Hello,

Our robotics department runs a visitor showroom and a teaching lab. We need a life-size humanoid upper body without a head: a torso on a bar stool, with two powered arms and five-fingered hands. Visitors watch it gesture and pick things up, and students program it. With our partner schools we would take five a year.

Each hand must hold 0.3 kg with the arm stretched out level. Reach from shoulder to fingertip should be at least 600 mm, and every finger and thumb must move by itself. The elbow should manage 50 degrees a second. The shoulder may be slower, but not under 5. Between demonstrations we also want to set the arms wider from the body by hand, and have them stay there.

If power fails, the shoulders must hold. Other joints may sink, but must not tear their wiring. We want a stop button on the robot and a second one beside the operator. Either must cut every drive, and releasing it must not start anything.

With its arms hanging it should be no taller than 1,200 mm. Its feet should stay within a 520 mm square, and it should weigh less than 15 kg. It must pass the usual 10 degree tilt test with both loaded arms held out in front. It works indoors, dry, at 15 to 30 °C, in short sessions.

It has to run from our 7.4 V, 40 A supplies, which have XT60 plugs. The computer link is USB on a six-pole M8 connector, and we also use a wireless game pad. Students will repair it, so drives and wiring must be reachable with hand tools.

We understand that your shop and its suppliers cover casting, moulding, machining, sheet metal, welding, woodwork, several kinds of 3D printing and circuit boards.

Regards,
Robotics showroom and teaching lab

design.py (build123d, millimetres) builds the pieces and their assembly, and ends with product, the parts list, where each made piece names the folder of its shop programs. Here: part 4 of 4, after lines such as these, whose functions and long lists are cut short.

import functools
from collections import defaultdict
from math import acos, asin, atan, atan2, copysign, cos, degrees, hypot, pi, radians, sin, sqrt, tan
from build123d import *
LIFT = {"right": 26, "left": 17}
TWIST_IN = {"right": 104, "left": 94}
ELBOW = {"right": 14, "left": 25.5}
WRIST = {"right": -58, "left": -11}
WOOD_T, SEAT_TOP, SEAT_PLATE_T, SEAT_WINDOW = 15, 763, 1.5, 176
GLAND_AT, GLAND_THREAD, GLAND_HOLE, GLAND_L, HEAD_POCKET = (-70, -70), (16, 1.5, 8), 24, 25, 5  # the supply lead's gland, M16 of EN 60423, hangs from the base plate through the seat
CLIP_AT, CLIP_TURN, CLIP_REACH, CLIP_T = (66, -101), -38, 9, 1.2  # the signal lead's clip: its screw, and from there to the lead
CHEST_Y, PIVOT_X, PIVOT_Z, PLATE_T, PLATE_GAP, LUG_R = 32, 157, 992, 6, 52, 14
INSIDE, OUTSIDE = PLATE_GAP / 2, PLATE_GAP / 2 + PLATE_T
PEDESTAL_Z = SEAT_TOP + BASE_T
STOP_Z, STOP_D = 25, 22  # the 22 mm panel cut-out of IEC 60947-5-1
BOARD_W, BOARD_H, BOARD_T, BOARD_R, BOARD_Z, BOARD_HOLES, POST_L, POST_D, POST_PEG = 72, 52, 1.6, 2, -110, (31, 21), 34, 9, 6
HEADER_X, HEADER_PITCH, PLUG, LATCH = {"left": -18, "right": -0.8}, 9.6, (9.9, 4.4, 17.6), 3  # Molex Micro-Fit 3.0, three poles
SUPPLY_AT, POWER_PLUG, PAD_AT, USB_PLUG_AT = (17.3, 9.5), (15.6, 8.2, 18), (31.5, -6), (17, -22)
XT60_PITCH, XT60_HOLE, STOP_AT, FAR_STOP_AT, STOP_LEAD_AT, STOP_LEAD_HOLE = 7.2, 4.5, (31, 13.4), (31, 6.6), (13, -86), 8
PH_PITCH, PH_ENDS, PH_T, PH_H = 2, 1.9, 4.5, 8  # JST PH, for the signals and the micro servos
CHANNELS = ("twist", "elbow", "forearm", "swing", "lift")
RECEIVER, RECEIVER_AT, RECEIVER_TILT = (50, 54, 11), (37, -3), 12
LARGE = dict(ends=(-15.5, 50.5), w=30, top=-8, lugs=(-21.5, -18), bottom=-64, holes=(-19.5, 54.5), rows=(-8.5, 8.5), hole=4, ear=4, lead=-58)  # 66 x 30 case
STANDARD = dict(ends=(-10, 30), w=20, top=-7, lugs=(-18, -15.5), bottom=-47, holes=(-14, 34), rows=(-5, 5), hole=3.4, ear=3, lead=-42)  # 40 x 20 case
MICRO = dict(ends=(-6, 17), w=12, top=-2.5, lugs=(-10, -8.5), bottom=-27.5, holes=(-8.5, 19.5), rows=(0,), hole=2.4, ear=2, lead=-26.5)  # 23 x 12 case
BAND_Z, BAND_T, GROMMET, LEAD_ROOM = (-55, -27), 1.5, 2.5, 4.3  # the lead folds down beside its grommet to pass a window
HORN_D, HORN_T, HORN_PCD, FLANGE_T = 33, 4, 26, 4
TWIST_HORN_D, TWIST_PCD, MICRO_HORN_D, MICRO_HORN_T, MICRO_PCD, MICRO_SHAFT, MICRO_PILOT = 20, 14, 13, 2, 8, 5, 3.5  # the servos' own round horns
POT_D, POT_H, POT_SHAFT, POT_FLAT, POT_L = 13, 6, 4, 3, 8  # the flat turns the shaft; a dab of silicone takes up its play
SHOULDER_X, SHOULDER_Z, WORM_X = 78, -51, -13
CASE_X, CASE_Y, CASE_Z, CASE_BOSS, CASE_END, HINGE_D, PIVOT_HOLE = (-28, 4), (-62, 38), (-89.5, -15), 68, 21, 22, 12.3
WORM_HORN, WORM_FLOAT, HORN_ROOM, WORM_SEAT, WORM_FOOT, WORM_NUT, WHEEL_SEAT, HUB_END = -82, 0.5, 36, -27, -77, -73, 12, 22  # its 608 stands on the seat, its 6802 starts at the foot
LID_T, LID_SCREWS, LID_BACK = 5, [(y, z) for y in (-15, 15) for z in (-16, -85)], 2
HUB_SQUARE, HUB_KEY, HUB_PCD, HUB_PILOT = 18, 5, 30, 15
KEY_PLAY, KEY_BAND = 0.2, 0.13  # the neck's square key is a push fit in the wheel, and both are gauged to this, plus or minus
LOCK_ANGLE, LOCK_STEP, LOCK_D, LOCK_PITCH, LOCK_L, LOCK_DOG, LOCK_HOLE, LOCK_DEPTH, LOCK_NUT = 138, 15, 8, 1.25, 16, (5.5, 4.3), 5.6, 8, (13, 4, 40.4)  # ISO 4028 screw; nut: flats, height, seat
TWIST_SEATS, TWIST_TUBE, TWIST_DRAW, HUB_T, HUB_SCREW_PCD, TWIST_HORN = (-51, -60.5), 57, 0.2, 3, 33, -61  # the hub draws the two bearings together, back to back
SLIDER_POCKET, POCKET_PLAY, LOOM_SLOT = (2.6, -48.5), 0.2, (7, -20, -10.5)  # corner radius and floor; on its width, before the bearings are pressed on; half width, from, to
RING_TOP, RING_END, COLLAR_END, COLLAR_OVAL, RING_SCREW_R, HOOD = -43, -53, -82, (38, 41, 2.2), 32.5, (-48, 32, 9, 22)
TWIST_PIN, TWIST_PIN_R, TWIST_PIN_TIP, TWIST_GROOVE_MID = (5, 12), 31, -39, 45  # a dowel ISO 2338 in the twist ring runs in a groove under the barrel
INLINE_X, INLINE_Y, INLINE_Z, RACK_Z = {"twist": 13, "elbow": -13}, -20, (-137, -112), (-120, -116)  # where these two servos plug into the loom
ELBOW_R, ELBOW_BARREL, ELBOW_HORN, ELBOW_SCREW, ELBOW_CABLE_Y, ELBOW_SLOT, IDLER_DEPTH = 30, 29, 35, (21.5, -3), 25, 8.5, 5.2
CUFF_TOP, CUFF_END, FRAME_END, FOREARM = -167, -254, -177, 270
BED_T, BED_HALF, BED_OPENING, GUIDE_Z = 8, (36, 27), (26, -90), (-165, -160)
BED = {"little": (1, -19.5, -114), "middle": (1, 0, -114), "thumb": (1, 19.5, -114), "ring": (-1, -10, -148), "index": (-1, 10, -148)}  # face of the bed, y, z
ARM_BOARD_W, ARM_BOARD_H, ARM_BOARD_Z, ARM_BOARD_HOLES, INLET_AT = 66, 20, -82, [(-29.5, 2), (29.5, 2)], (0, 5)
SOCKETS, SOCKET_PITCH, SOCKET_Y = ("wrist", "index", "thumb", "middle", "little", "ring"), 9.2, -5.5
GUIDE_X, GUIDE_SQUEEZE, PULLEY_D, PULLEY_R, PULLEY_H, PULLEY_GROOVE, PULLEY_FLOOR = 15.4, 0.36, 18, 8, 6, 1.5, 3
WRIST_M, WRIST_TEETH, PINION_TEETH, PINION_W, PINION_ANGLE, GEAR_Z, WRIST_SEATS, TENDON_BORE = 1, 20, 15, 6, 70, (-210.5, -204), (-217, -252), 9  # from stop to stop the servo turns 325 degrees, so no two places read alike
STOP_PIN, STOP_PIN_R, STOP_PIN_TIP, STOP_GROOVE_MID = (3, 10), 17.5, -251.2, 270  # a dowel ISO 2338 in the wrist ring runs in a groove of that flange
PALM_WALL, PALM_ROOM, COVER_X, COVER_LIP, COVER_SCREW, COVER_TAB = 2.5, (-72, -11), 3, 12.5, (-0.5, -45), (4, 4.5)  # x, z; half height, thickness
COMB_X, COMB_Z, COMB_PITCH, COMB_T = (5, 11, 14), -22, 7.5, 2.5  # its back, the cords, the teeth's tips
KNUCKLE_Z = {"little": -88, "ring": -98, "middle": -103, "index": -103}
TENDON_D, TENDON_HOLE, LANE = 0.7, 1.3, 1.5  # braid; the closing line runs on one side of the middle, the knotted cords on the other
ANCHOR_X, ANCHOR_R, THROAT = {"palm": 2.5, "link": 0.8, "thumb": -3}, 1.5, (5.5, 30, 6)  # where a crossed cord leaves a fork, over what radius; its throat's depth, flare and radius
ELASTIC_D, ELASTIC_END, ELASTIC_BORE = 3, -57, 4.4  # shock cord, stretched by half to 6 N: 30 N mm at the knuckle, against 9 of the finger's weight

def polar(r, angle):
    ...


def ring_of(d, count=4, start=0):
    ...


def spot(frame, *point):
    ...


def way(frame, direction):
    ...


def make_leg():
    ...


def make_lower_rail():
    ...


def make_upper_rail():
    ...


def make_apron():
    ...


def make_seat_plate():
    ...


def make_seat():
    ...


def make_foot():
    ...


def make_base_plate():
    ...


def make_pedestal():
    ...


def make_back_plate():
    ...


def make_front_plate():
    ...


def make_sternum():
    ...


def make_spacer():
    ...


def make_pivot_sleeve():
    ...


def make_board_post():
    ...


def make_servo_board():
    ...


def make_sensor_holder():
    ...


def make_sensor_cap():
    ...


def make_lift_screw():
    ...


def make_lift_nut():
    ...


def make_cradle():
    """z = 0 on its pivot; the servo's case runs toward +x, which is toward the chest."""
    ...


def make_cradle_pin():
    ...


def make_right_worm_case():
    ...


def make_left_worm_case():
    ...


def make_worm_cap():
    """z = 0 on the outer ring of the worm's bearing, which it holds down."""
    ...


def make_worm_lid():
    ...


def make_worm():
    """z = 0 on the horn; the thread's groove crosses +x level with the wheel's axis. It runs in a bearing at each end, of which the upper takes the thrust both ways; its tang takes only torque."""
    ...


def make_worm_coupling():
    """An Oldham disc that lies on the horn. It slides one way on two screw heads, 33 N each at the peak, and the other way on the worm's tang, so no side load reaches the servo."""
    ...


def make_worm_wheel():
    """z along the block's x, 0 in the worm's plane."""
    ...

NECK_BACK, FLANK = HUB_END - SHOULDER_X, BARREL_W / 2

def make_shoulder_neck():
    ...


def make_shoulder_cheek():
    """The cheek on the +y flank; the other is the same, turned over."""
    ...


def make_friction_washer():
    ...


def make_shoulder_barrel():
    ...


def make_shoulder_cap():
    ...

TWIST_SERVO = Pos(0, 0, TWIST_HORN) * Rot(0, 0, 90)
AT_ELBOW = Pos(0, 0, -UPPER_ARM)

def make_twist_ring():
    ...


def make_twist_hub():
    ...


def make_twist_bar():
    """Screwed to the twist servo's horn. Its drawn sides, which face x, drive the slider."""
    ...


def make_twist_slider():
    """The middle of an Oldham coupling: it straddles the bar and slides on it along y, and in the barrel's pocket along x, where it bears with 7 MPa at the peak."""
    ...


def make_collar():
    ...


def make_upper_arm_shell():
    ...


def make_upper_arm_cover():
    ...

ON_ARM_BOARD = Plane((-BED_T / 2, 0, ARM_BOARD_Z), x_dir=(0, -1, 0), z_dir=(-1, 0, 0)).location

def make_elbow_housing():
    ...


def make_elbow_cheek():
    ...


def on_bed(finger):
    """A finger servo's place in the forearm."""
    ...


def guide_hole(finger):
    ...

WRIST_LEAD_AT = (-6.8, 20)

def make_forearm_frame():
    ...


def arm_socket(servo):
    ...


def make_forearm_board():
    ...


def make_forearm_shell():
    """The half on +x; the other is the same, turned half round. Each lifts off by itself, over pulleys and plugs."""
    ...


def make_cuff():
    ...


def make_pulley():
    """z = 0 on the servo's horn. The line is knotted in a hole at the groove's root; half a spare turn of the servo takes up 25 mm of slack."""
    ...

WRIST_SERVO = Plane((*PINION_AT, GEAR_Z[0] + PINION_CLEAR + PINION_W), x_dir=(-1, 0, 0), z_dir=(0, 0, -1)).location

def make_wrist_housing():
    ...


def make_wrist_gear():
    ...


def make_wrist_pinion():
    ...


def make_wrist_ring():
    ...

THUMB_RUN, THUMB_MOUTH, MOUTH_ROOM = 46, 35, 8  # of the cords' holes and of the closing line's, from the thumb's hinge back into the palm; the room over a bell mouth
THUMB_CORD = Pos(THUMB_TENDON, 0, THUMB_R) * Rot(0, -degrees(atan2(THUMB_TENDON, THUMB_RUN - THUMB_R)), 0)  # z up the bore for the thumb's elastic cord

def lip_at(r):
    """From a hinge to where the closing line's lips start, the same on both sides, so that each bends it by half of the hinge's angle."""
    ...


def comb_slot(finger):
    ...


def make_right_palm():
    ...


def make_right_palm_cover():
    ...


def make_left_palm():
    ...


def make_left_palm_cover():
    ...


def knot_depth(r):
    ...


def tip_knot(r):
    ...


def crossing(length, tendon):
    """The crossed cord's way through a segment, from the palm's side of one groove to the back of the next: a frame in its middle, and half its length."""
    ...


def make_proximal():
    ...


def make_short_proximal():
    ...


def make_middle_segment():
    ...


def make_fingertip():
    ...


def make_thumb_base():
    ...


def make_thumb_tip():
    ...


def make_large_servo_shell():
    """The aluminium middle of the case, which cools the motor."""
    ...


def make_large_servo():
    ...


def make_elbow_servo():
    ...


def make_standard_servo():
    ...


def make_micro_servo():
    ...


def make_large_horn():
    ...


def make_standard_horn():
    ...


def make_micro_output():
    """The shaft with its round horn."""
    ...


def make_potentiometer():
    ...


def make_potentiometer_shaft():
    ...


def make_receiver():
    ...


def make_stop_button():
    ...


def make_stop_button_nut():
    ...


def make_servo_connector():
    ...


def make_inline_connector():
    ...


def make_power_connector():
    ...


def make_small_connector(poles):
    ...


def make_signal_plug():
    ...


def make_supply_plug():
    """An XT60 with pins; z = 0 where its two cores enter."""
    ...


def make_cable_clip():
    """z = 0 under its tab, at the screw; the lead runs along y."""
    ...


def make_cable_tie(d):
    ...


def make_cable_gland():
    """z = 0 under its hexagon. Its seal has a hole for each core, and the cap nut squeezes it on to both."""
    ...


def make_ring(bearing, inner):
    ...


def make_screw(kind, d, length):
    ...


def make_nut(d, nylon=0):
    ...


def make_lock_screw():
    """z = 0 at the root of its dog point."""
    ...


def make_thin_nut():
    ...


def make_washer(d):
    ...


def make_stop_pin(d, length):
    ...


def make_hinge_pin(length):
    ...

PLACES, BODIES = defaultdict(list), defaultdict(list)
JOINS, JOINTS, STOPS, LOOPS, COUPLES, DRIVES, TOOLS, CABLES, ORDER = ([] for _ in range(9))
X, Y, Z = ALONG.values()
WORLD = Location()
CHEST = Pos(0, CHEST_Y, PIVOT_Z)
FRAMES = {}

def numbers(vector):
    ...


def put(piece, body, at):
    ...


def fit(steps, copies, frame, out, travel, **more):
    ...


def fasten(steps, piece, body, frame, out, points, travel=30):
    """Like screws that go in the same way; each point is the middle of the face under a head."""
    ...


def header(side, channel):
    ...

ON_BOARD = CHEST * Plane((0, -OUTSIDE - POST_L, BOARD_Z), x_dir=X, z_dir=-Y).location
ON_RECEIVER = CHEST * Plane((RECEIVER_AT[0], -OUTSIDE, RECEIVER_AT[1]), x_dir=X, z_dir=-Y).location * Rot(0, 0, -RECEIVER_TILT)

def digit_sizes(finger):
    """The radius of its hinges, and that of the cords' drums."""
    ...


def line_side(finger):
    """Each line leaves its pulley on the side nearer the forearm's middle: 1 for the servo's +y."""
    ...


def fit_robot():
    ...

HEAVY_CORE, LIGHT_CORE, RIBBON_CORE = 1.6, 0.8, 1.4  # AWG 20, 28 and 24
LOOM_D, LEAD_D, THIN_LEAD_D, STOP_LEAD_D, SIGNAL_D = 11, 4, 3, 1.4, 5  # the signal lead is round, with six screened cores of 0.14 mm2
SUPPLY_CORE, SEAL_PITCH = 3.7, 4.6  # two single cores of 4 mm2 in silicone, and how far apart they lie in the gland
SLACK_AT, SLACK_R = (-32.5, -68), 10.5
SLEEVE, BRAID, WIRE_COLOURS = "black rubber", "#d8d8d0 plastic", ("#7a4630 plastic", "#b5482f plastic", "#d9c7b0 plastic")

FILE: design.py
LOOMS = {"left": [(-2, -78, 841), (-35, -82, 811), (-84, -89, 792), (-150, -93, 776), (-205, -80, 767), (-236, -44, 786), (-222, -26, 840), (-221, -20, 884)],
         "right": [(22, -78, 849), (53, -80, 816), (98, -78, 791), (157, -74, 772), (200, -64, 768), (226, -46, 794), (235, -34, 835), (236, -24, 884)]}
SWING_LEADS = {"left": [(-186, -42, 838), (-182, -46, 806), (-148, -60, 786), (-77, -72, 786), (-30, -84, 826), (-22, -90, 880)],
               "right": [(203, -44, 842), (199, -48, 806), (186, -62, 782), (150, -88, 778), (100, -92, 794), (30, -92, 828), (-4, -92, 874)]}
LIFT_LEADS = {"left": [(-150, 22, 826), (-146, 0, 795), (-110, -44, 783), (-58, -62, 790), (-40, -72, 840), (-32, -76, 880)],
              "right": [(198, 30, 835), (216, 8, 798), (206, -26, 772), (150, -52, 782), (80, -60, 797), (14, -66, 832), (2, -76, 876)]}
LIFT_SENSOR_LEADS = {"left": [(-101, -24, 930), (-104, -28, 895), (-116, -32, 848), (-140, -30, 797), (-158, 8, 794), (-160, 34, 828)],
                     "right": [(113, -22, 934), (117, -25, 910), (109, -28, 876), (82, -32, 828), (92, -34, 793), (132, -20, 785), (170, 16, 808), (184, 38, 842)]}
SUPPLY_LEAD = [(15, -68, 877), (2, -62, 852), (-34, -64, 838), (-60, -67, 812)]
SIGNAL_LEAD = [(23, -76, 868), (32, -78, 884), (50, -73, 882), (66, -70, 864), (87, -72, 818), (87, -88, 790)], [(52, -136, 778), (35, -160, 754), (22, -165, 699), (9, -165, 600)]  # before and after its clip
FAR_STOP_LEAD = [(42, -52, 893), (58, -66, 890), (77, -72, 879), (90, -72, 858), (93, -72, 838), (84, -72, 827), (69, -72, 825), (56, -72, 834), (51, -72, 853), (48, -72, 872)]
LOOM_TIES, LEAD_TIE = {"left": 5, "right": 4}, 5
SIGNAL_END, SUPPLY_END = Pos(10, -165, 546) * Rot(0, -10, 0), Pos(-75, -73, 721)


def route(points):
    """Each point is (body, place) or (body, place, direction); without a direction the way runs smoothly through."""
    places, through = [Vector(point[1]) for point in points], []
    for k, point in enumerate(points):
        before, after = places[k] - places[max(k - 1, 0)], places[min(k + 1, len(places) - 1)] - places[k]
        smooth = sum((leg.normalized() for leg in (before, after) if leg.length), Vector())
        through.append((point[0], places[k], Vector(point[2] if len(point) > 2 else smooth).normalized()))
    return through


def cable(d, finish, *points):
    CABLES.append({"d": d, "finish": finish, "through": [[body, numbers(at), numbers(along)] for body, at, along in route(points)]})
    return route(points)


def servo_lead(core, *points):
    """Three cores laid together: minus, plus and data."""
    across, frames = Vector(1, 2, 3), []
    for body, at, along in route(points):
        across = along.cross(across.cross(along)).normalized()
        frames.append((body, Plane(at, x_dir=across, z_dir=along).location))
    for finish, (u, v) in zip(WIRE_COLOURS, ring_of(2 * core / sqrt(3), 3)):
        cable(core, finish, *[(body, spot(frame, u, v, 0), way(frame, Z)) for body, frame in frames])


def via(body, frame, *points):
    """Points in a frame: x, y, z, and a direction if it matters."""
    return [(body, spot(frame, *p[:3]), *[way(frame, d) for d in p[3:]]) for p in points]


def plugged(at, high, out=-1):
    return via("frame", ON_BOARD, (*at, BOARD_T + high, Z * out))


def tied_cable(piece, index, d, *points):
    """A black cable in two runs, which meet in a cable tie at one of its points."""
    points = route(points)
    body, at, along = points[index]
    cable(d, SLEEVE, *points[:index + 1])
    cable(d, SLEEVE, *points[index:])
    ORDER.append({"put": [put(piece, body, Plane(at, x_dir=along.cross(Y), z_dir=along).location)], "in_place": "tied"})
    return points


def wire_digit(side, finger):
    """The servo pulls one line, knotted in the tip, and an elastic cord in the palm opens the knuckle again by a tail of braid.
    Both keep the crossed cords taut, which tie each hinge to the one before; each end of these is knotted behind a hole of its own."""
    fore, wrist, on, palm = f"{side} forearm", f"{side} hand", FRAMES[side]["forearm"], FRAMES[side]["palm"]
    links, thumb = FRAMES[side]["digits"][finger], finger == "thumb"
    (r, offset), root = digit_sizes(finger), links[0][5]
    mouth = THUMB_RUN - 2 if thumb else PALM_ROOM[0] + 1 - KNUCKLE_Z[finger]
    round_hinge = lambda n, x, y: via(links[n][0], links[n][5] * Rot(0, links[n][4] / 2, 0), (x, y, 0, -Z))
    down = lambda n, x, y, *depths: via(links[n][0], links[n][1], *[(x, y, -depth, -Z) for depth in depths])
    from_palm = lambda x, y: via(wrist, root, (x, y, mouth, -Z), (x, y, r - 1, -Z))

    (gx, gy), leaves = guide_hole(finger), line_side(finger)
    bx, by = polar(TENDON_BORE / 2 - 1.8, degrees(atan2(gy, gx)))
    groove = on * on_bed(finger) * Pos(0, 0, PULLEY_GROOVE)
    line = via(f"{side} {finger} pulley", groove, (PULLEY_R, 0, 0, Y * leaves)) + via(fore, groove, (0, leaves * PULLEY_R, 0, -X))
    line += via(fore, on, (gx, gy, GUIDE_Z[1] + 2), (gx - copysign(0.3, gx), gy, GUIDE_Z[0] - 2), (bx * 1.5, by * 1.5, GEAR_Z[1] + 4), (bx, by, GEAR_Z[0] - 2, -Z))
    on_lips = -offset - (TENDON_HOLE - TENDON_D) / 2
    line += via(wrist, on, (bx, by, -FOREARM - 3, -Z)) + via(wrist, root, (-offset, -LANE, THUMB_MOUTH if thumb else mouth, -Z), (on_lips, -LANE, lip_at(r), -Z))
    for n, (_, _, _, length, _, _) in enumerate(links):
        line += down(n, on_lips, -LANE, lip_at(r), length - lip_at(r) if n < len(links) - 1 else tip_knot(r))
    cable(TENDON_D, BRAID, *line)

    if thumb:
        elastic = via(wrist, root * THUMB_CORD, (0, 0, THUMB_RUN - r + 1, -Z), (0, 0, 8, -Z))
        tail = via(wrist, root, (offset, LANE, r - 1, -Z))
    else:
        y = comb_slot(finger) * (1 if side == "right" else -1)
        tail = from_palm(offset, LANE)
        hook = spot(palm, COMB_X[1], y, COMB_Z)
        elastic = via(wrist, palm, (COMB_X[1], y, COMB_Z + 2 * COMB_T, -Z)) + [(wrist, hook), (wrist, hook + (tail[0][1] - hook) * (ELASTIC_END - COMB_Z) / (PALM_ROOM[0] - COMB_Z))]
    cable(ELASTIC_D, SLEEVE, *elastic)
    cable(TENDON_D, BRAID, elastic[-1], *tail, *round_hinge(0, offset, LANE), *down(0, offset, LANE, r - 1, knot_depth(r)))

    for n, (body, link, _, length, _, _) in enumerate(links[:-1]):
        parent, x = (links[n - 1][0], ANCHOR_X["link"]) if n else (wrist, ANCHOR_X["thumb" if thumb else "palm"])
        knot, out = Vector(-offset, LANE, links[n - 1][3] - knot_depth(r)) if n else Vector(x, LANE, mouth), Vector(x, LANE, r + 2)
        (u, w), (across, half) = polar(offset, 150), crossing(length, offset)
        anchor = via(parent, links[n][5], (*knot, out - knot), (*out, out - knot), (x - 1.5, LANE, r - 0.5), (u, LANE, w))
        cable(TENDON_D, BRAID, *anchor, *via(body, link * across, (0, LANE, half, -Z), (0, LANE, -half, -Z)), *down(n + 1, offset, LANE, 2, knot_depth(r)))


def wire_micro_servo(side, name):
    """Its own short lead, to its socket on the forearm board."""
    fore, on = f"{side} forearm", FRAMES[side]["forearm"]
    x, y = arm_socket(name)
    socket = via(fore, on * ON_ARM_BOARD, (x, y - 3.5, BOARD_T + PH_H + 4), (x, y, BOARD_T + PH_H, -Z))
    if name == "wrist":
        start, out, run = WRIST_SERVO, (-1, 0, -2), [(*WRIST_LEAD_AT, GUIDE_Z[0] - 3, Z), (*WRIST_LEAD_AT, GUIDE_Z[1], Z), (-10.5, 28, -128, Z), (-11.5, 28, -104, Z)]
    else:
        start, out, edge = on_bed(name), (2, 0, -1), copysign(1, BED[name][1])
        run = [] if BED[name][0] > 0 else [(11, edge * 18, -127.5), (7, edge * 29, -127), (0, edge * 33, -126), (-7, edge * 29.5, -120), (-7.5, edge * 29, -104, Z), (-15.5, edge * 22, -95)]
    servo_lead(LIGHT_CORE, *via(fore, on * start, (MICRO["ends"][1] - 1.5, 0, MICRO["lead"], out)), *via(fore, on, *run), *socket)


def wire_arm(side, hand):
    frames = FRAMES[side]
    block_, cradle, barrel, upper, fore = (f"{side} {name}" for name in ("block", "cradle", "barrel", "upper arm", "forearm"))
    centre, on = frames["centre"], frames["upper"]
    fixed = lambda points: via("frame", WORLD, *points)
    lead = lambda size, y=0: (size["ends"][0] - GROMMET, y, size["lead"])

    for channel, start, points in (("swing", via(block_, frames["swing_servo"], (*lead(LARGE), -X)), SWING_LEADS[side]),
                                   ("lift", via(cradle, frames["lift_servo"], (*lead(LARGE), (-1, 0, -1))), LIFT_LEADS[side])):
        sheath = cable(LEAD_D, SLEEVE, *start, *fixed(points[:-1]))
        servo_lead(HEAVY_CORE, sheath[-1], *fixed(points[-1:]), *plugged(header(side, channel), PLUG[2]))
    cable(LEAD_D, SLEEVE, *via("frame", frames["sensor"], (0, -2, 2.2, -Y), (0, -16, 2.6, -Y)), *fixed(LIFT_SENSOR_LEADS[side]),
          *via(cradle, frames["lift_servo"], (LARGE["ends"][0] + 5, hand * -8, LARGE["bottom"], Z)))
    cable(THIN_LEAD_D, SLEEVE, *via(block_, frames["block"], (CASE_X[0] - LID_T - LID_BACK - POT_H, 0, SHOULDER_Z - POT_D / 2, (-1, 0, -1.3)), (-43, -hand * 2, -64),
                                   (-38.5, -hand * 7, -76), (-36, -hand * 12, -105), (-38, -hand * 16, -160), (-28, -hand * 26, -182), (-16, -hand * 36, -166)),
          *via(block_, frames["swing_servo"], (LARGE["ends"][0] + 14, 0, LARGE["bottom"], Z)))

    sleeve = tied_cable("Loom tie", LOOM_TIES[side], LOOM_D, *fixed(LOOMS[side][:-2]), *via(block_, WORLD, LOOMS[side][-2]), *via(barrel, WORLD, LOOMS[side][-1]),
                        *via(barrel, centre, (-40, -hand * 31, -33)))

    def to_upper_arm(channel):
        """From its socket through the sleeve, into the barrel, down the spigot's groove, half a turn round the hood as slack for the twist, and through the collar's floor."""
        n, (hx, hy), y = CHANNELS.index(channel) - 1, header(side, channel), sum(LOOM_SLOT[1:]) / 2
        slack = [(*polar(SLACK_R, -angle), 0, (*polar(1, -angle - 90), 0)) for angle in range(90, 271, 45)]
        return (plugged((hx, hy), PLUG[2], 1) + via("frame", ON_BOARD, (hx + hand * 3 + 4 * n, hy - 5, 36 - 3 * n), (hx + hand * 6 + 4 * n, -14, 44 - 4 * n))
                + [(body, at + Vector(*polar(2.5, 120 * n), 0), along) for body, at, along in sleeve]
                + via(barrel, centre, (-29, -hand * 15 + 4 * n, -29), (-15 + 2 * n, y / 2 - hand * 7 + 3 * n, -28 + 2 * n), (4 * n, y, -40, -Z), (4 * n, y, TWIST_SEATS[1], -Z))
                + via(upper, on * Rot(0, 0, HOOD[3]) * Pos(SLACK_AT[0], 0, SLACK_AT[1] - 3.5 * n), (18 + n, -12 - n, 0, (-4, 0, -0.5)), *slack)
                + via(upper, on, (-19.5, 4 * n, COLLAR_END + 1, -Z)))

    inline = lambda channel, end: via(upper, on, (INLINE_X[channel], INLINE_Y, INLINE_Z[end], -Z if end else Z))
    servo_lead(HEAVY_CORE, *to_upper_arm("twist"), *via(upper, on, (-17, -15, -92), (-4, -25, -96), (10, -22, -102)), *inline("twist", 1))
    servo_lead(HEAVY_CORE, *via(upper, on * TWIST_SERVO, (*lead(STANDARD), -X)), *via(upper, on, (1, -17.5, -109), (9, -10, -116), (13, -8, -138, -Z), (13, -14, -147, -Y)), *inline("twist", 0))
    servo_lead(HEAVY_CORE, *to_upper_arm("elbow"), *via(upper, on, (-17, -11, -99)), *inline("elbow", 1))
    servo_lead(HEAVY_CORE, *via(upper, on * AT_ELBOW, (-3, -23, LARGE["ends"][0] - GROMMET, -X)),
               *via(upper, on, (-16, -23, -235), (-20.5, -23, -222), (-17.4, -23, -205, Z), (-17.4, -23, -170, Z), (-15, -21.5, -152)), *inline("elbow", 0))
    y = ELBOW_CABLE_Y
    servo_lead(HEAVY_CORE, *to_upper_arm("forearm"), *via(upper, on, (-17, y, -106), (-15, 6, -132), (-16, y - 3, -154), (-17.3, y, -170, -Z), (-17.3, y, -205, -Z)),
               *via(upper, on * AT_ELBOW, (-20, y, -4), (-17.5, y, -16)), *via(fore, frames["forearm"], (-2.5, y, -30), (3, 22, -41), (9, 18, -53), (11, 15, -68), (18, 10, -76)),
               *via(fore, frames["forearm"] * ON_ARM_BOARD, (INLET_AT[0] - 3, INLET_AT[1], -PLUG[2] - 5), (*INLET_AT, -PLUG[2], Z)))
    for name in SOCKETS:
        wire_micro_servo(side, name)
    for finger in BED:
        wire_digit(side, finger)


def wire_robot():
    for side, hand in (("right", 1), ("left", -1)):
        wire_arm(side, hand)
    clip = Pos(*CLIP_AT, PEDESTAL_Z) * Rot(0, 0, CLIP_TURN)
    signal = tied_cable("Lead tie", LEAD_TIE, SIGNAL_D, *plugged(USB_PLUG_AT, PH_H, 1), *via("frame", WORLD, *SIGNAL_LEAD[0]),
                        *via("frame", clip, *[(CLIP_REACH, y, SIGNAL_D / 2 + CLIP_T, -Y) for y in (5, -5)]), *via("frame", WORLD, *SIGNAL_LEAD[1]), *via("frame", SIGNAL_END, (0, 0, 0, -Z)))
    cable(STOP_LEAD_D, WIRE_COLOURS[0], *plugged(FAR_STOP_AT, PH_H, 1), *via("frame", WORLD, *FAR_STOP_LEAD), signal[2][:2])  # and on in the signal lead's sheath
    fit(ORDER, put("Cable clip", "frame", clip), WORLD, Z, 20)
    fasten(ORDER, "Screw 3.5x13", "frame", clip, Z, [(0, 0, 2 * CLIP_T)])
    fit(ORDER, put("Signal plug", "frame", SIGNAL_END), WORLD, -Y, 30)
    for pole in (-1, 1):
        pin, core = pole * XT60_PITCH / 2, pole * SEAL_PITCH / 2
        cable(SUPPLY_CORE, SLEEVE, *plugged((SUPPLY_AT[0] + pin, SUPPLY_AT[1]), POWER_PLUG[2], 1), *via("frame", Pos(core, 0, -core / 2), *SUPPLY_LEAD),
              *via("frame", Pos(GLAND_AT[0] + core, GLAND_AT[1], 0), (0, 0, PEDESTAL_Z, -Z), (0, 0, SEAT_TOP - GLAND_L, -Z)), *via("frame", SUPPLY_END, (pin, 0, 0, -Z)))
    fit(ORDER, put("Supply plug", "frame", SUPPLY_END), WORLD, -Z, 30)
    x, z = STOP_LEAD_AT
    cable(THIN_LEAD_D, SLEEVE, *via("frame", ON_BOARD, (*STOP_AT, -PH_H, -Z)), *via("frame", CHEST, (x, 6 - INSIDE, z, Y), (x - 3, 0, z - 20)),
          *via("frame", Pos(0, CHEST_Y, PEDESTAL_Z), (0, -3, STOP_Z + STOP_D / 2, -Z)))
    for n in range(6):
        cable(RIBBON_CORE, WIRE_COLOURS[n % 3], *via("frame", ON_RECEIVER, (4 * n - 14, -RECEIVER[1] / 2, 6, -Y)), *via("frame", WORLD, (17 + 1.6 * n, -26, 936), (26 + 1.6 * n, -58, 906 - n)),
              *plugged((PAD_AT[0], PAD_AT[1] + PH_PITCH * (2.5 - n)), PH_H))


# ================================================================ The product

STEEL, WOOD, ACETAL, BOARD = ("mild steel S235", "#1b1c20 paint"), ("plywood", "walnut"), ("acetal (POM)", "#ececee plastic"), ("FR4", "#27477e plastic")
BRIGHT_STEEL, BRASS, RUBBER = ("mild steel S235", "steel"), ("brass C360", "brass"), ("rubber NBR", "black rubber")
FILAMENT, BLACK_FILAMENT = ("PETG", "#ececee plastic"), ("PETG", "black plastic")
WHITE, BLACK, GREY_BLUE, DEEP_BLUE, BEIGE = (("resin", f"{colour} plastic") for colour in ("#ececee", "#101012", "#8196b2", "#64779e", "#b9b79c"))
LARGE_SERVO = "large bus servo 66 x 30, metal gears, endless, current limit, 0.13 s/60 deg, 7.4 V 3 A, 2 N m"
ELBOW_SERVO_UNIT = "low-geared bus servo 66 x 30, steel gears, 270 deg, current limit, 0.5 s/60 deg, 7.4 V 5 A, 11.8 N m"
STANDARD_SERVO = "brushless bus servo 40 x 20, steel gears, 180 deg, current limit, 0.4 s/60 deg, 7.4 V 4 A, 7.8 N m"
MICRO_SERVO = "micro bus servo 23 x 12 with round horn, metal gears, 360 deg and multi-turn, current limit, 0.2 s/60 deg, 7.4 V 0.8 A, 0.64 N m"
POTENTIOMETER = "servo potentiometer 5k, 13 mm"


def made(kind, *pieces):
    return {piece: {"folder": piece.lower().replace(" ", "_"), "material": kind[0], "finish": kind[1]} for piece in pieces}


def tapped(d, pitch, depth, spots):
    return [{"male": False, "d": d, "pitch": pitch, "from": [x, y, 0], "to": [x, y, -depth]} for x, y in spots]


def reach_out(pose):
    rest = lambda side: {"lift": LIFT[side], "swing": 0, "twist": TWIST_IN[side], "elbow": ELBOW[side], "wrist": WRIST[side]}
    return {f"{side} {axis}": pose[axis] - angle for side in LIFT for axis, angle in rest(side).items()}


def keys(*down):
    return {f"{side} {digit} 1": KEY_STROKE[digit] if digit in down else -5 for side in LIFT for digit in KEY_STROKE}


CLEAR_OF_STOOL = {"lift": 27, "swing": 12, "twist": 23, "elbow": 26, "wrist": 0}
AT_KEYBOARD = {"lift": 31, "swing": 30, "twist": 23, "elbow": 74, "wrist": 140}
WIDER_APART = {"lift": 22, "swing": 22, "twist": 7, "elbow": 75, "wrist": 157}
KEY_STROKE = {"thumb": 16, "index": 22, "middle": 30, "ring": 30, "little": 30}
SHOW = [{"move": {**reach_out(CLEAR_OF_STOOL), **keys()}, "seconds": 1.5}, {"move": reach_out(AT_KEYBOARD), "seconds": 1.6},
        *[{"move": keys(*chord), "seconds": 0.5} for chord in (["thumb", "middle", "little"], ["index", "ring"])],
        {"move": {**reach_out(WIDER_APART), **keys()}, "seconds": 1.4},
        *[{"move": keys(*chord), "seconds": 0.5} for chord in (["thumb", "ring"], ["index", "middle", "little"])]]

if __name__ == "__main__":
    fit_robot()
    assembly = Compound(children=[
        *[at * make_leg() for at in PLACES["Leg"]],  # Leg
        *[at * make_lower_rail() for at in PLACES["Lower rail"]],  # Lower rail
        *[at * make_upper_rail() for at in PLACES["Upper rail"]],  # Upper rail
        *[at * make_apron() for at in PLACES["Apron"]],  # Apron
        *[at * make_seat_plate() for at in PLACES["Seat plate"]],  # Seat plate
        *[at * make_seat() for at in PLACES["Seat"]],  # Seat
        *[at * make_foot() for at in PLACES["Foot"]],  # Foot
        *[at * make_pedestal() for at in PLACES["Pedestal"]],  # Pedestal
        *[at * make_back_plate() for at in PLACES["Back plate"]],  # Back plate
        *[at * make_front_plate() for at in PLACES["Front plate"]],  # Front plate
        *[at * make_sternum() for at in PLACES["Sternum"]],  # Sternum
        *[at * make_spacer() for at in PLACES["Spacer"]],  # Spacer
        *[at * make_board_post() for at in PLACES["Board post"]],  # Board post
        *[at * make_sensor_holder() for at in PLACES["Sensor holder"]],  # Sensor holder
        *[at * make_sensor_cap() for at in PLACES["Sensor cap"]],  # Sensor cap
        *[at * make_lift_screw() for at in PLACES["Lift screw"]],  # Lift screw
        *[at * make_cradle() for at in PLACES["Cradle"]],  # Cradle
        *[at * make_cradle_pin() for at in PLACES["Cradle pin"]],  # Cradle pin
        *[at * make_right_worm_case() for at in PLACES["Right worm case"]],  # Right worm case
        *[at * make_left_worm_case() for at in PLACES["Left worm case"]],  # Left worm case
        *[at * make_worm_lid() for at in PLACES["Worm lid"]],  # Worm lid
        *[at * make_worm_cap() for at in PLACES["Worm cap"]],  # Worm cap
        *[at * make_worm_wheel() for at in PLACES["Worm wheel"]],  # Worm wheel
        *[at * make_base_plate() for at in PLACES["Base plate"]],  # Base plate
        *[at * make_servo_board() for at in PLACES["Servo board"]],  # Servo board
        *[at * make_forearm_board() for at in PLACES["Forearm board"]],  # Forearm board
        *[at * make_pivot_sleeve() for at in PLACES["Pivot sleeve"]],  # Pivot sleeve

        *[at * make_worm_coupling() for at in PLACES["Worm coupling"]],  # Worm coupling
        *[at * make_twist_slider() for at in PLACES["Twist slider"]],  # Twist slider
        *[at * make_twist_bar() for at in PLACES["Twist bar"]],  # Twist bar
        *[at * make_friction_washer() for at in PLACES["Friction washer"]],  # Friction washer
        *[at * make_shoulder_neck() for at in PLACES["Shoulder neck"]],  # Shoulder neck
        *[at * make_shoulder_cheek() for at in PLACES["Shoulder cheek"]],  # Shoulder cheek
        *[at * make_shoulder_barrel() for at in PLACES["Shoulder barrel"]],  # Shoulder barrel
        *[at * make_shoulder_cap() for at in PLACES["Shoulder cap"]],  # Shoulder cap
        *[at * make_lift_nut() for at in PLACES["Lift nut"]],  # Lift nut
        *[at * make_worm() for at in PLACES["Worm"]],  # Worm
        *[at * make_twist_ring() for at in PLACES["Twist ring"]],  # Twist ring
        *[at * make_twist_hub() for at in PLACES["Twist hub"]],  # Twist hub
        *[at * make_collar() for at in PLACES["Collar"]],  # Collar
        *[at * make_upper_arm_shell() for at in PLACES["Upper arm shell"]],  # Upper arm shell
        *[at * make_upper_arm_cover() for at in PLACES["Upper arm cover"]],  # Upper arm cover
        *[at * make_elbow_housing() for at in PLACES["Elbow housing"]],  # Elbow housing
        *[at * make_elbow_cheek() for at in PLACES["Elbow cheek"]],  # Elbow cheek
        *[at * make_forearm_frame() for at in PLACES["Forearm frame"]],  # Forearm frame
        *[at * make_forearm_shell() for at in PLACES["Forearm shell"]],  # Forearm shell
        *[at * make_pulley() for at in PLACES["Pulley"]],  # Pulley
        *[at * make_wrist_housing() for at in PLACES["Wrist housing"]],  # Wrist housing
        *[at * make_wrist_gear() for at in PLACES["Wrist gear"]],  # Wrist gear
        *[at * make_wrist_pinion() for at in PLACES["Wrist pinion"]],  # Wrist pinion
        *[at * make_wrist_ring() for at in PLACES["Wrist ring"]],  # Wrist ring
        *[at * make_cuff() for at in PLACES["Cuff"]],  # Cuff
        *[at * make_right_palm() for at in PLACES["Right palm"]],  # Right palm
        *[at * make_right_palm_cover() for at in PLACES["Right palm cover"]],  # Right palm cover
        *[at * make_left_palm() for at in PLACES["Left palm"]],  # Left palm
        *[at * make_left_palm_cover() for at in PLACES["Left palm cover"]],  # Left palm cover
        *[at * make_proximal() for at in PLACES["Proximal"]],  # Proximal
        *[at * make_short_proximal() for at in PLACES["Short proximal"]],  # Short proximal
        *[at * make_middle_segment() for at in PLACES["Middle segment"]],  # Middle segment
        *[at * make_fingertip() for at in PLACES["Fingertip"]],  # Fingertip
        *[at * make_thumb_base() for at in PLACES["Thumb base"]],  # Thumb base
        *[at * make_thumb_tip() for at in PLACES["Thumb tip"]],  # Thumb tip
        *[at * make_large_servo() for at in PLACES["Large servo"]],  # Large servo
        *[at * make_large_servo_shell() for at in PLACES["Large servo shell"]],  # Large servo shell
        *[at * make_large_horn() for at in PLACES["Large horn"]],  # Large horn
        *[at * make_elbow_servo() for at in PLACES["Elbow servo"]],  # Elbow servo
        *[at * make_large_horn() for at in PLACES["Elbow horn"]],  # Elbow horn
        *[at * make_standard_servo() for at in PLACES["Standard servo"]],  # Standard servo
        *[at * make_standard_horn() for at in PLACES["Standard horn"]],  # Standard horn
        *[at * make_micro_servo() for at in PLACES["Micro servo"]],  # Micro servo
        *[at * make_micro_output() for at in PLACES["Micro output"]],  # Micro output
        *[at * make_potentiometer() for at in PLACES["Potentiometer"]],  # Potentiometer
        *[at * make_potentiometer_shaft() for at in PLACES["Potentiometer shaft"]],  # Potentiometer shaft
        *[at * make_receiver() for at in PLACES["Receiver"]],  # Receiver
        *[at * make_stop_button() for at in PLACES["Stop button"]],  # Stop button
        *[at * make_stop_button_nut() for at in PLACES["Stop button nut"]],  # Stop button nut
        *[at * make_servo_connector() for at in PLACES["Servo connector"]],  # Servo connector
        *[at * make_inline_connector() for at in PLACES["Inline connector"]],  # Inline connector
        *[at * make_small_connector(3) for at in PLACES["Micro connector"]],  # Micro connector
        *[at * make_power_connector() for at in PLACES["Power connector"]],  # Power connector
        *[at * make_small_connector(6) for at in PLACES["Receiver connector"]],  # Receiver connector
        *[at * make_small_connector(2) for at in PLACES["Stop connector"]],  # Stop connector
        *[at * make_small_connector(4) for at in PLACES["USB connector"]],  # USB connector
        *[at * make_supply_plug() for at in PLACES["Supply plug"]],  # Supply plug
        *[at * make_signal_plug() for at in PLACES["Signal plug"]],  # Signal plug
        *[at * make_cable_clip() for at in PLACES["Cable clip"]],  # Cable clip
        *[at * make_cable_tie(LOOM_D) for at in PLACES["Loom tie"]],  # Loom tie
        *[at * make_cable_tie(SIGNAL_D) for at in PLACES["Lead tie"]],  # Lead tie
        *[at * make_cable_gland() for at in PLACES["Cable gland"]],  # Cable gland
        *[at * make_stop_pin(*STOP_PIN) for at in PLACES["Stop pin"]],  # Stop pin
        *[at * make_stop_pin(*TWIST_PIN) for at in PLACES["Twist stop pin"]],  # Twist stop pin
        *[at * make_hinge_pin(14) for at in PLACES["Hinge pin 14"]],  # Hinge pin 14
        *[at * make_hinge_pin(18) for at in PLACES["Hinge pin 18"]],  # Hinge pin 18
        *[at * make_hinge_pin(35) for at in PLACES["Hinge pin 35"]],  # Hinge pin 35
        *[at * make_ring("6808", True) for at in PLACES["Bearing 6808 inner ring"]],  # Bearing 6808 inner ring
        *[at * make_ring("6808", False) for at in PLACES["Bearing 6808 outer ring"]],  # Bearing 6808 outer ring
        *[at * make_ring("6802", True) for at in PLACES["Bearing 6802 inner ring"]],  # Bearing 6802 inner ring
        *[at * make_ring("6802", False) for at in PLACES["Bearing 6802 outer ring"]],  # Bearing 6802 outer ring
        *[at * make_ring("6803", True) for at in PLACES["Bearing 6803 inner ring"]],  # Bearing 6803 inner ring
        *[at * make_ring("6803", False) for at in PLACES["Bearing 6803 outer ring"]],  # Bearing 6803 outer ring
        *[at * make_ring("688", True) for at in PLACES["Bearing 688 inner ring"]],  # Bearing 688 inner ring
        *[at * make_ring("688", False) for at in PLACES["Bearing 688 outer ring"]],  # Bearing 688 outer ring
        *[at * make_ring("608", True) for at in PLACES["Bearing 608 inner ring"]],  # Bearing 608 inner ring
        *[at * make_ring("608", False) for at in PLACES["Bearing 608 outer ring"]],  # Bearing 608 outer ring
        *[at * make_nut(6) for at in PLACES["Black nut M6"]],  # Black nut M6
        *[at * make_screw("ISO4762", 6, 16) for at in PLACES["Black screw M6x16"]],  # Black screw M6x16
        *[at * make_screw("ISO4017", 8, 80) for at in PLACES["Bolt M8x80"]],  # Bolt M8x80
        *[at * make_nut(4, 1.8) for at in PLACES["Lock nut M4"]],  # Lock nut M4
        *[at * make_nut(6, 1.8) for at in PLACES["Lock nut M6"]],  # Lock nut M6
        *[at * make_nut(8, 2.4) for at in PLACES["Lock nut M8"]],  # Lock nut M8
        *[at * make_lock_screw() for at in PLACES["Lock screw"]],  # Lock screw
        *[at * make_screw("TAPPING", 2.2, 6.5) for at in PLACES["Screw 2.2x6.5"]],  # Screw 2.2x6.5
        *[at * make_screw("TAPPING", 2.9, 13) for at in PLACES["Screw 2.9x13"]],  # Screw 2.9x13
        *[at * make_screw("TAPPING", 2.9, 25) for at in PLACES["Screw 2.9x25"]],  # Screw 2.9x25
        *[at * make_screw("TAPPING", 2.9, 9.5) for at in PLACES["Screw 2.9x9.5"]],  # Screw 2.9x9.5
        *[at * make_screw("TAPPING", 3.5, 13) for at in PLACES["Screw 3.5x13"]],  # Screw 3.5x13
        *[at * make_screw("TAPPING", 3.5, 19) for at in PLACES["Screw 3.5x19"]],  # Screw 3.5x19
        *[at * make_screw("TAPPING", 4.2, 25) for at in PLACES["Screw 4.2x25"]],  # Screw 4.2x25
        *[at * make_screw("ISO4762", 2, 5) for at in PLACES["Screw M2x5"]],  # Screw M2x5
        *[at * make_screw("ISO4762", 2, 8) for at in PLACES["Screw M2x8"]],  # Screw M2x8
        *[at * make_screw("ISO4762", 3, 4) for at in PLACES["Screw M3x4"]],  # Screw M3x4
        *[at * make_screw("ISO4762", 3, 8) for at in PLACES["Screw M3x8"]],  # Screw M3x8
        *[at * make_screw("ISO4762", 4, 16) for at in PLACES["Screw M4x16"]],  # Screw M4x16
        *[at * make_screw("ISO4762", 4, 60) for at in PLACES["Screw M4x60"]],  # Screw M4x60
        *[at * make_screw("ISO4762", 4, 70) for at in PLACES["Screw M4x70"]],  # Screw M4x70
        *[at * make_screw("ISO4762", 6, 35) for at in PLACES["Screw M6x35"]],  # Screw M6x35
        *[at * make_thin_nut() for at in PLACES["Thin nut M8"]],  # Thin nut M8
        *[at * make_washer(6) for at in PLACES["Washer M6"]],  # Washer M6
        *[at * make_washer(8) for at in PLACES["Washer M8"]],  # Washer M8
        *[at * make_washer(4) for at in PLACES["Wide washer M4"]],  # Wide washer M4
    ])

    product = {
        "name": "Dual-arm humanoid torso on a stool",
        "yearly": 5,
        "pieces": {
            **made(STEEL, "Leg", "Lower rail", "Upper rail", "Apron", "Seat plate"),
            **made(WOOD, "Seat"),
            **made(BLACK_FILAMENT, "Foot"),
            **made(FILAMENT, "Pedestal", "Back plate", "Front plate", "Sternum", "Spacer", "Board post", "Sensor holder", "Sensor cap", "Lift screw", "Cradle",
                   "Cradle pin", "Right worm case", "Left worm case", "Worm lid", "Worm cap", "Worm wheel"),
            **made(ACETAL, "Base plate"),
            **made(BOARD, "Servo board", "Forearm board"),
            **made(BRIGHT_STEEL, "Pivot sleeve", "Twist bar", "Worm coupling"),
            **made(BRASS, "Twist slider"),
            **made(RUBBER, "Friction washer"),
            **made(GREY_BLUE, "Shoulder neck", "Shoulder cheek", "Shoulder barrel"),
            **made(DEEP_BLUE, "Shoulder cap", "Right palm", "Right palm cover", "Left palm", "Left palm cover"),
            **made(WHITE, "Lift nut", "Worm", "Twist ring", "Twist hub", "Collar", "Upper arm shell", "Upper arm cover", "Elbow housing", "Elbow cheek", "Forearm frame",
                   "Forearm shell", "Pulley", "Wrist housing", "Wrist gear", "Wrist pinion", "Wrist ring"),
            **made(BLACK, "Cuff"),
            **made(BEIGE, "Proximal", "Short proximal", "Middle segment", "Fingertip", "Thumb base", "Thumb tip"),
            "Large servo": {"bought": LARGE_SERVO, "finish": "black plastic", "grams": 165},
            "Large servo shell": {"bought": LARGE_SERVO, "finish": "#e6b412 paint", "material": "aluminium", "grams": 21},
            "Large horn": {"bought": LARGE_SERVO, "finish": "aluminium", "grams": 14, "threads": tapped(3, 0.5, HORN_T, ring_of(HORN_PCD))},
            "Elbow servo": {"bought": ELBOW_SERVO_UNIT, "finish": "black plastic", "grams": 186},
            "Elbow horn": {"bought": ELBOW_SERVO_UNIT, "finish": "aluminium", "grams": 14, "threads": tapped(3, 0.5, HORN_T, ring_of(HORN_PCD))},
            "Standard servo": {"bought": STANDARD_SERVO, "finish": "black plastic", "grams": 75},
            "Standard horn": {"bought": STANDARD_SERVO, "finish": "aluminium", "grams": 5, "threads": tapped(3, 0.5, HORN_T, ring_of(TWIST_PCD))},
            "Micro servo": {"bought": MICRO_SERVO, "finish": "black plastic", "grams": 18},
            "Micro output": {"bought": MICRO_SERVO, "finish": "aluminium", "grams": 1.5, "threads": tapped(2, 0.4, MICRO_HORN_T, ring_of(MICRO_PCD, 2))},
            "Potentiometer": {"bought": POTENTIOMETER, "finish": "black plastic", "grams": 2},
            "Potentiometer shaft": {"bought": POTENTIOMETER, "finish": "brass", "grams": 1},
            "Receiver": {"bought": "2.4 GHz game-pad receiver with its adapter, 3.3 V 30 mA", "finish": "black plastic", "grams": 20},
            "Servo connector": {"bought": "Micro-Fit 3.0 board socket with latching plug, 3 poles, 8.5 A", "finish": "black plastic", "grams": 1.4},
            "Inline connector": {"bought": "Micro-Fit 3.0 inline connector, cable socket with latching plug, 3 poles, 8.5 A", "finish": "black plastic", "grams": 1.6},
            "Micro connector": {"bought": "JST PH board socket with plug, 3 poles, 2 A", "finish": "white plastic", "grams": 0.3},
            "Power connector": {"bought": "XT60 board socket with plug, 60 A", "finish": "black plastic", "grams": 7},
            "Receiver connector": {"bought": "JST PH board socket with plug, 6 poles", "finish": "black plastic", "grams": 0.6},
            "Stop connector": {"bought": "JST PH board socket with plug, 2 poles", "finish": "black plastic", "grams": 0.2},
            "Cable clip": {"bought": "nylon P-clip for 5 mm cable", "finish": "black plastic", "material": "PA6", "grams": 0.6},
            **{piece: {"bought": "nylon cable tie 2.5 x 100, trimmed", "finish": "black plastic", "material": "PA6", "grams": 0.2} for piece in ("Loom tie", "Lead tie")},
            "Cable gland": {"bought": "nylon cable gland M16 x 1.5, with a seal for two cores of 3 to 4 mm", "finish": "black plastic", "material": "PA6", "grams": 7,
                            "threads": [{"male": True, "d": GLAND_THREAD[0], "pitch": GLAND_THREAD[1], "from": [0, 0, 0], "to": [0, 0, -GLAND_THREAD[2]]}]},
            **{f"Hinge pin {length}": {"bought": f"knurled-end steel pin 2 x {length}", "finish": "steel", "material": "stainless steel 304", "grams": length / 40} for length in (14, 18, 35)},
            "USB connector": {"bought": "JST PH board socket with plug, 4 poles", "finish": "black plastic", "grams": 0.4},
            "Supply plug": {"bought": "XT60 cable plug, 2 poles, 60 A", "finish": "black plastic", "grams": 4},
            "Signal plug": {"bought": "inline M8 socket for 5 mm cable, 6 poles, 1.5 A", "finish": "black plastic", "grams": 10},
            "Stop button": {"bought": "latching mushroom stop switch 22 mm, normally closed, 24 V 10 A", "finish": "#c0281e plastic", "grams": 43,
                            "threads": [{"male": True, "d": STOP_D, "pitch": 1, "from": [0, 0, 0], "to": [0, 0, -33]}]},
            "Stop button nut": {"bought": "knurled panel nut M22 x 1", "finish": "black plastic", "grams": 2,
                                "threads": [{"male": False, "d": STOP_D, "pitch": 1, "from": [0, 0, 0], "to": [0, 0, 5]}]},
            **{f"Bearing {kind} {ring} ring": {"bought": f"BEARING {kind}"} for kind in ("6802", "6803", "688", "608") for ring in ("inner", "outer")},
            **{f"Bearing 6808 {ring} ring": {"bought": "ball bearing 6808-ZZ 40 x 52 x 7", "finish": "steel", "grams": grams} for ring, grams in (("inner", 13), ("outer", 20))},
            "Black nut M6": {"bought": "ISO4032 M6", "finish": "blackened steel"},
            "Black screw M6x16": {"bought": "ISO4762 M6x16", "finish": "blackened steel"},
            "Bolt M8x80": {"bought": "ISO4017 M8x80"},
            "Lock nut M4": {"bought": "ISO10511 M4"},
            "Lock nut M6": {"bought": "ISO7040 M6"},
            "Lock nut M8": {"bought": "ISO7040 M8"},
            "Lock screw": {"bought": "dog-point set screw ISO 4028 M8 x 16", "finish": "blackened steel", "material": "steel", "grams": 4,
                           "threads": [{"male": True, "d": LOCK_D, "pitch": LOCK_PITCH, "from": [0, 0, 0], "to": [0, 0, LOCK_L - LOCK_DOG[1]]}]},
            "Screw 2.2x6.5": {"bought": "TAPPING 2.2x6.5"},
            "Screw 2.9x13": {"bought": "TAPPING 2.9x13", "finish": "blackened steel"},
            "Screw 2.9x25": {"bought": "TAPPING 2.9x25"},
            "Screw 2.9x9.5": {"bought": "TAPPING 2.9x9.5"},
            "Screw 3.5x13": {"bought": "TAPPING 3.5x13"},
            "Screw 3.5x19": {"bought": "TAPPING 3.5x19"},
            "Screw 4.2x25": {"bought": "TAPPING 4.2x25"},
            "Screw M2x5": {"bought": "ISO4762 M2x5"},
            "Screw M2x8": {"bought": "ISO4762 M2x8"},
            "Screw M3x4": {"bought": "ISO4762 M3x4"},
            "Screw M3x8": {"bought": "ISO4762 M3x8", "finish": "blackened steel"},
            "Screw M4x16": {"bought": "ISO4762 M4x16", "finish": "blackened steel"},
            "Screw M4x60": {"bought": "ISO4762 M4x60"},
            "Screw M4x70": {"bought": "ISO4762 M4x70", "finish": "blackened steel"},
            "Screw M6x35": {"bought": "ISO4762 M6x35"},
            "Stop pin": {"bought": "ISO2338 3x10"},
            "Thin nut M8": {"bought": "ISO4035 M8"},
            "Twist stop pin": {"bought": "ISO2338 5x12"},
            "Washer M6": {"bought": "ISO7089 M6"},
            "Washer M8": {"bought": "ISO7089 M8"},
            "Wide washer M4": {"bought": "wide washer ISO 7093 M4", "finish": "steel", "material": "steel", "grams": 0.8},
        },
        "bodies": {"frame": BODIES.pop("frame"), **BODIES},
        "joins": JOINS,
        "joints": JOINTS,
        "stops": STOPS,
        "loops": LOOPS,
        "couples": COUPLES,
        "drives": DRIVES,
        "tools": TOOLS,
        # Rails. 7.4 V 40 A from an outside supply, by the XT60 under the seat and two cores of 4 mm2, gripped in the gland, to the board's XT60; all twenty servos stalled
        #   would take 39.6 A, at their current limits they take 22. It runs through a power transistor to ten keyed sockets, each behind a 6.3 A fuse of its own,
        #   and on in AWG 20.
        #   3.3 V 150 mA for the controller and the receiver, from a 0.5 A fuse and a regulator ahead of the transistor.
        # Stop. One loop of 21 mA runs through the mushroom on the pedestal (3 mm lead) and, by two poles of the signal plug, through a second in the operator's box,
        #   out of the arms' reach on a 2 m lead; that box comes with the robot, but isn't among the pieces here. The loop feeds a relay that holds itself and the transistor on. Pressed, broken or unplugged, it cuts every drive, and only the start
        #   button on the board, behind the robot, sets it again. The controller reads loop and rail: at a stop it also sends torque-off, and a rail that stays live bars the start.
        # Each servo has its driver inside and takes plus, minus and the data line. It wakes limp, reports its angle, current and heat, and cuts out at 70 C;
        #   the controller starts each move from the angle that it reads. It switches a lift servo off once the arm is still, provided that the screw's friction passes its test,
        #   and counts each arm's swings, to bar the drive at half the number that the teeth last in their run under full load. A finger grips at its current limit, 0.3 A and 0.7 W, with 30 N in its line. For each arm:
        #   lift and swing (3 A stalled), a sheathed 4 mm lead each; their potentiometers sit at the joints and are wired into the cases
        #   in place of the servos' own (4 mm lead from the sensor cap, 3 mm lead from the worm lid);
        #   twist (4 A) and elbow (5 A), three cores each in the 11 mm sleeve, through the twist bearings to a plug in the upper arm;
        #   forearm (4.8 A), three cores the same way and on through the elbow to the forearm board, which gives the wrist and five digits (0.8 A, AWG 28) a socket and a 1 A fuse each.
        #   These eight have their angle sensors inside. There are no brakes: the screw and the worm lock themselves; without power, twist and elbow sink against their gears,
        #   no further than their stops, and the digits open no further than their heels. The wrist's stops keep its servo within one turn, so it wakes knowing where it is.
        # Receiver: six wires to its socket (3.3 V, minus, SPI). Host computer: USB, by the other four poles of the signal plug and its clipped 5 mm lead.
        "cables": CABLES,
        # Leads and cords are laid in before the covers that hide them; horn screws have a nylon patch; lift screws, worms, couplings and pivot sleeves get grease; the order lists pieces only
        "order": ORDER,
        "show": SHOW,
        "tolerances": {
            "Shoulder neck": {"features": [{"at": [NECK_BACK - HUB_KEY / 2, y, z], "place": KEY_BAND} for y, z in ring_of(HUB_SQUARE - KEY_PLAY)]},
            "Worm wheel": {"features": [{"at": [x, y, HUB_END - WORM_X - HUB_KEY / 2], "place": KEY_BAND} for x, y in ring_of(HUB_SQUARE)]},
        },
        "spec": {"grams": 13800, "volts": 7.4},
    }
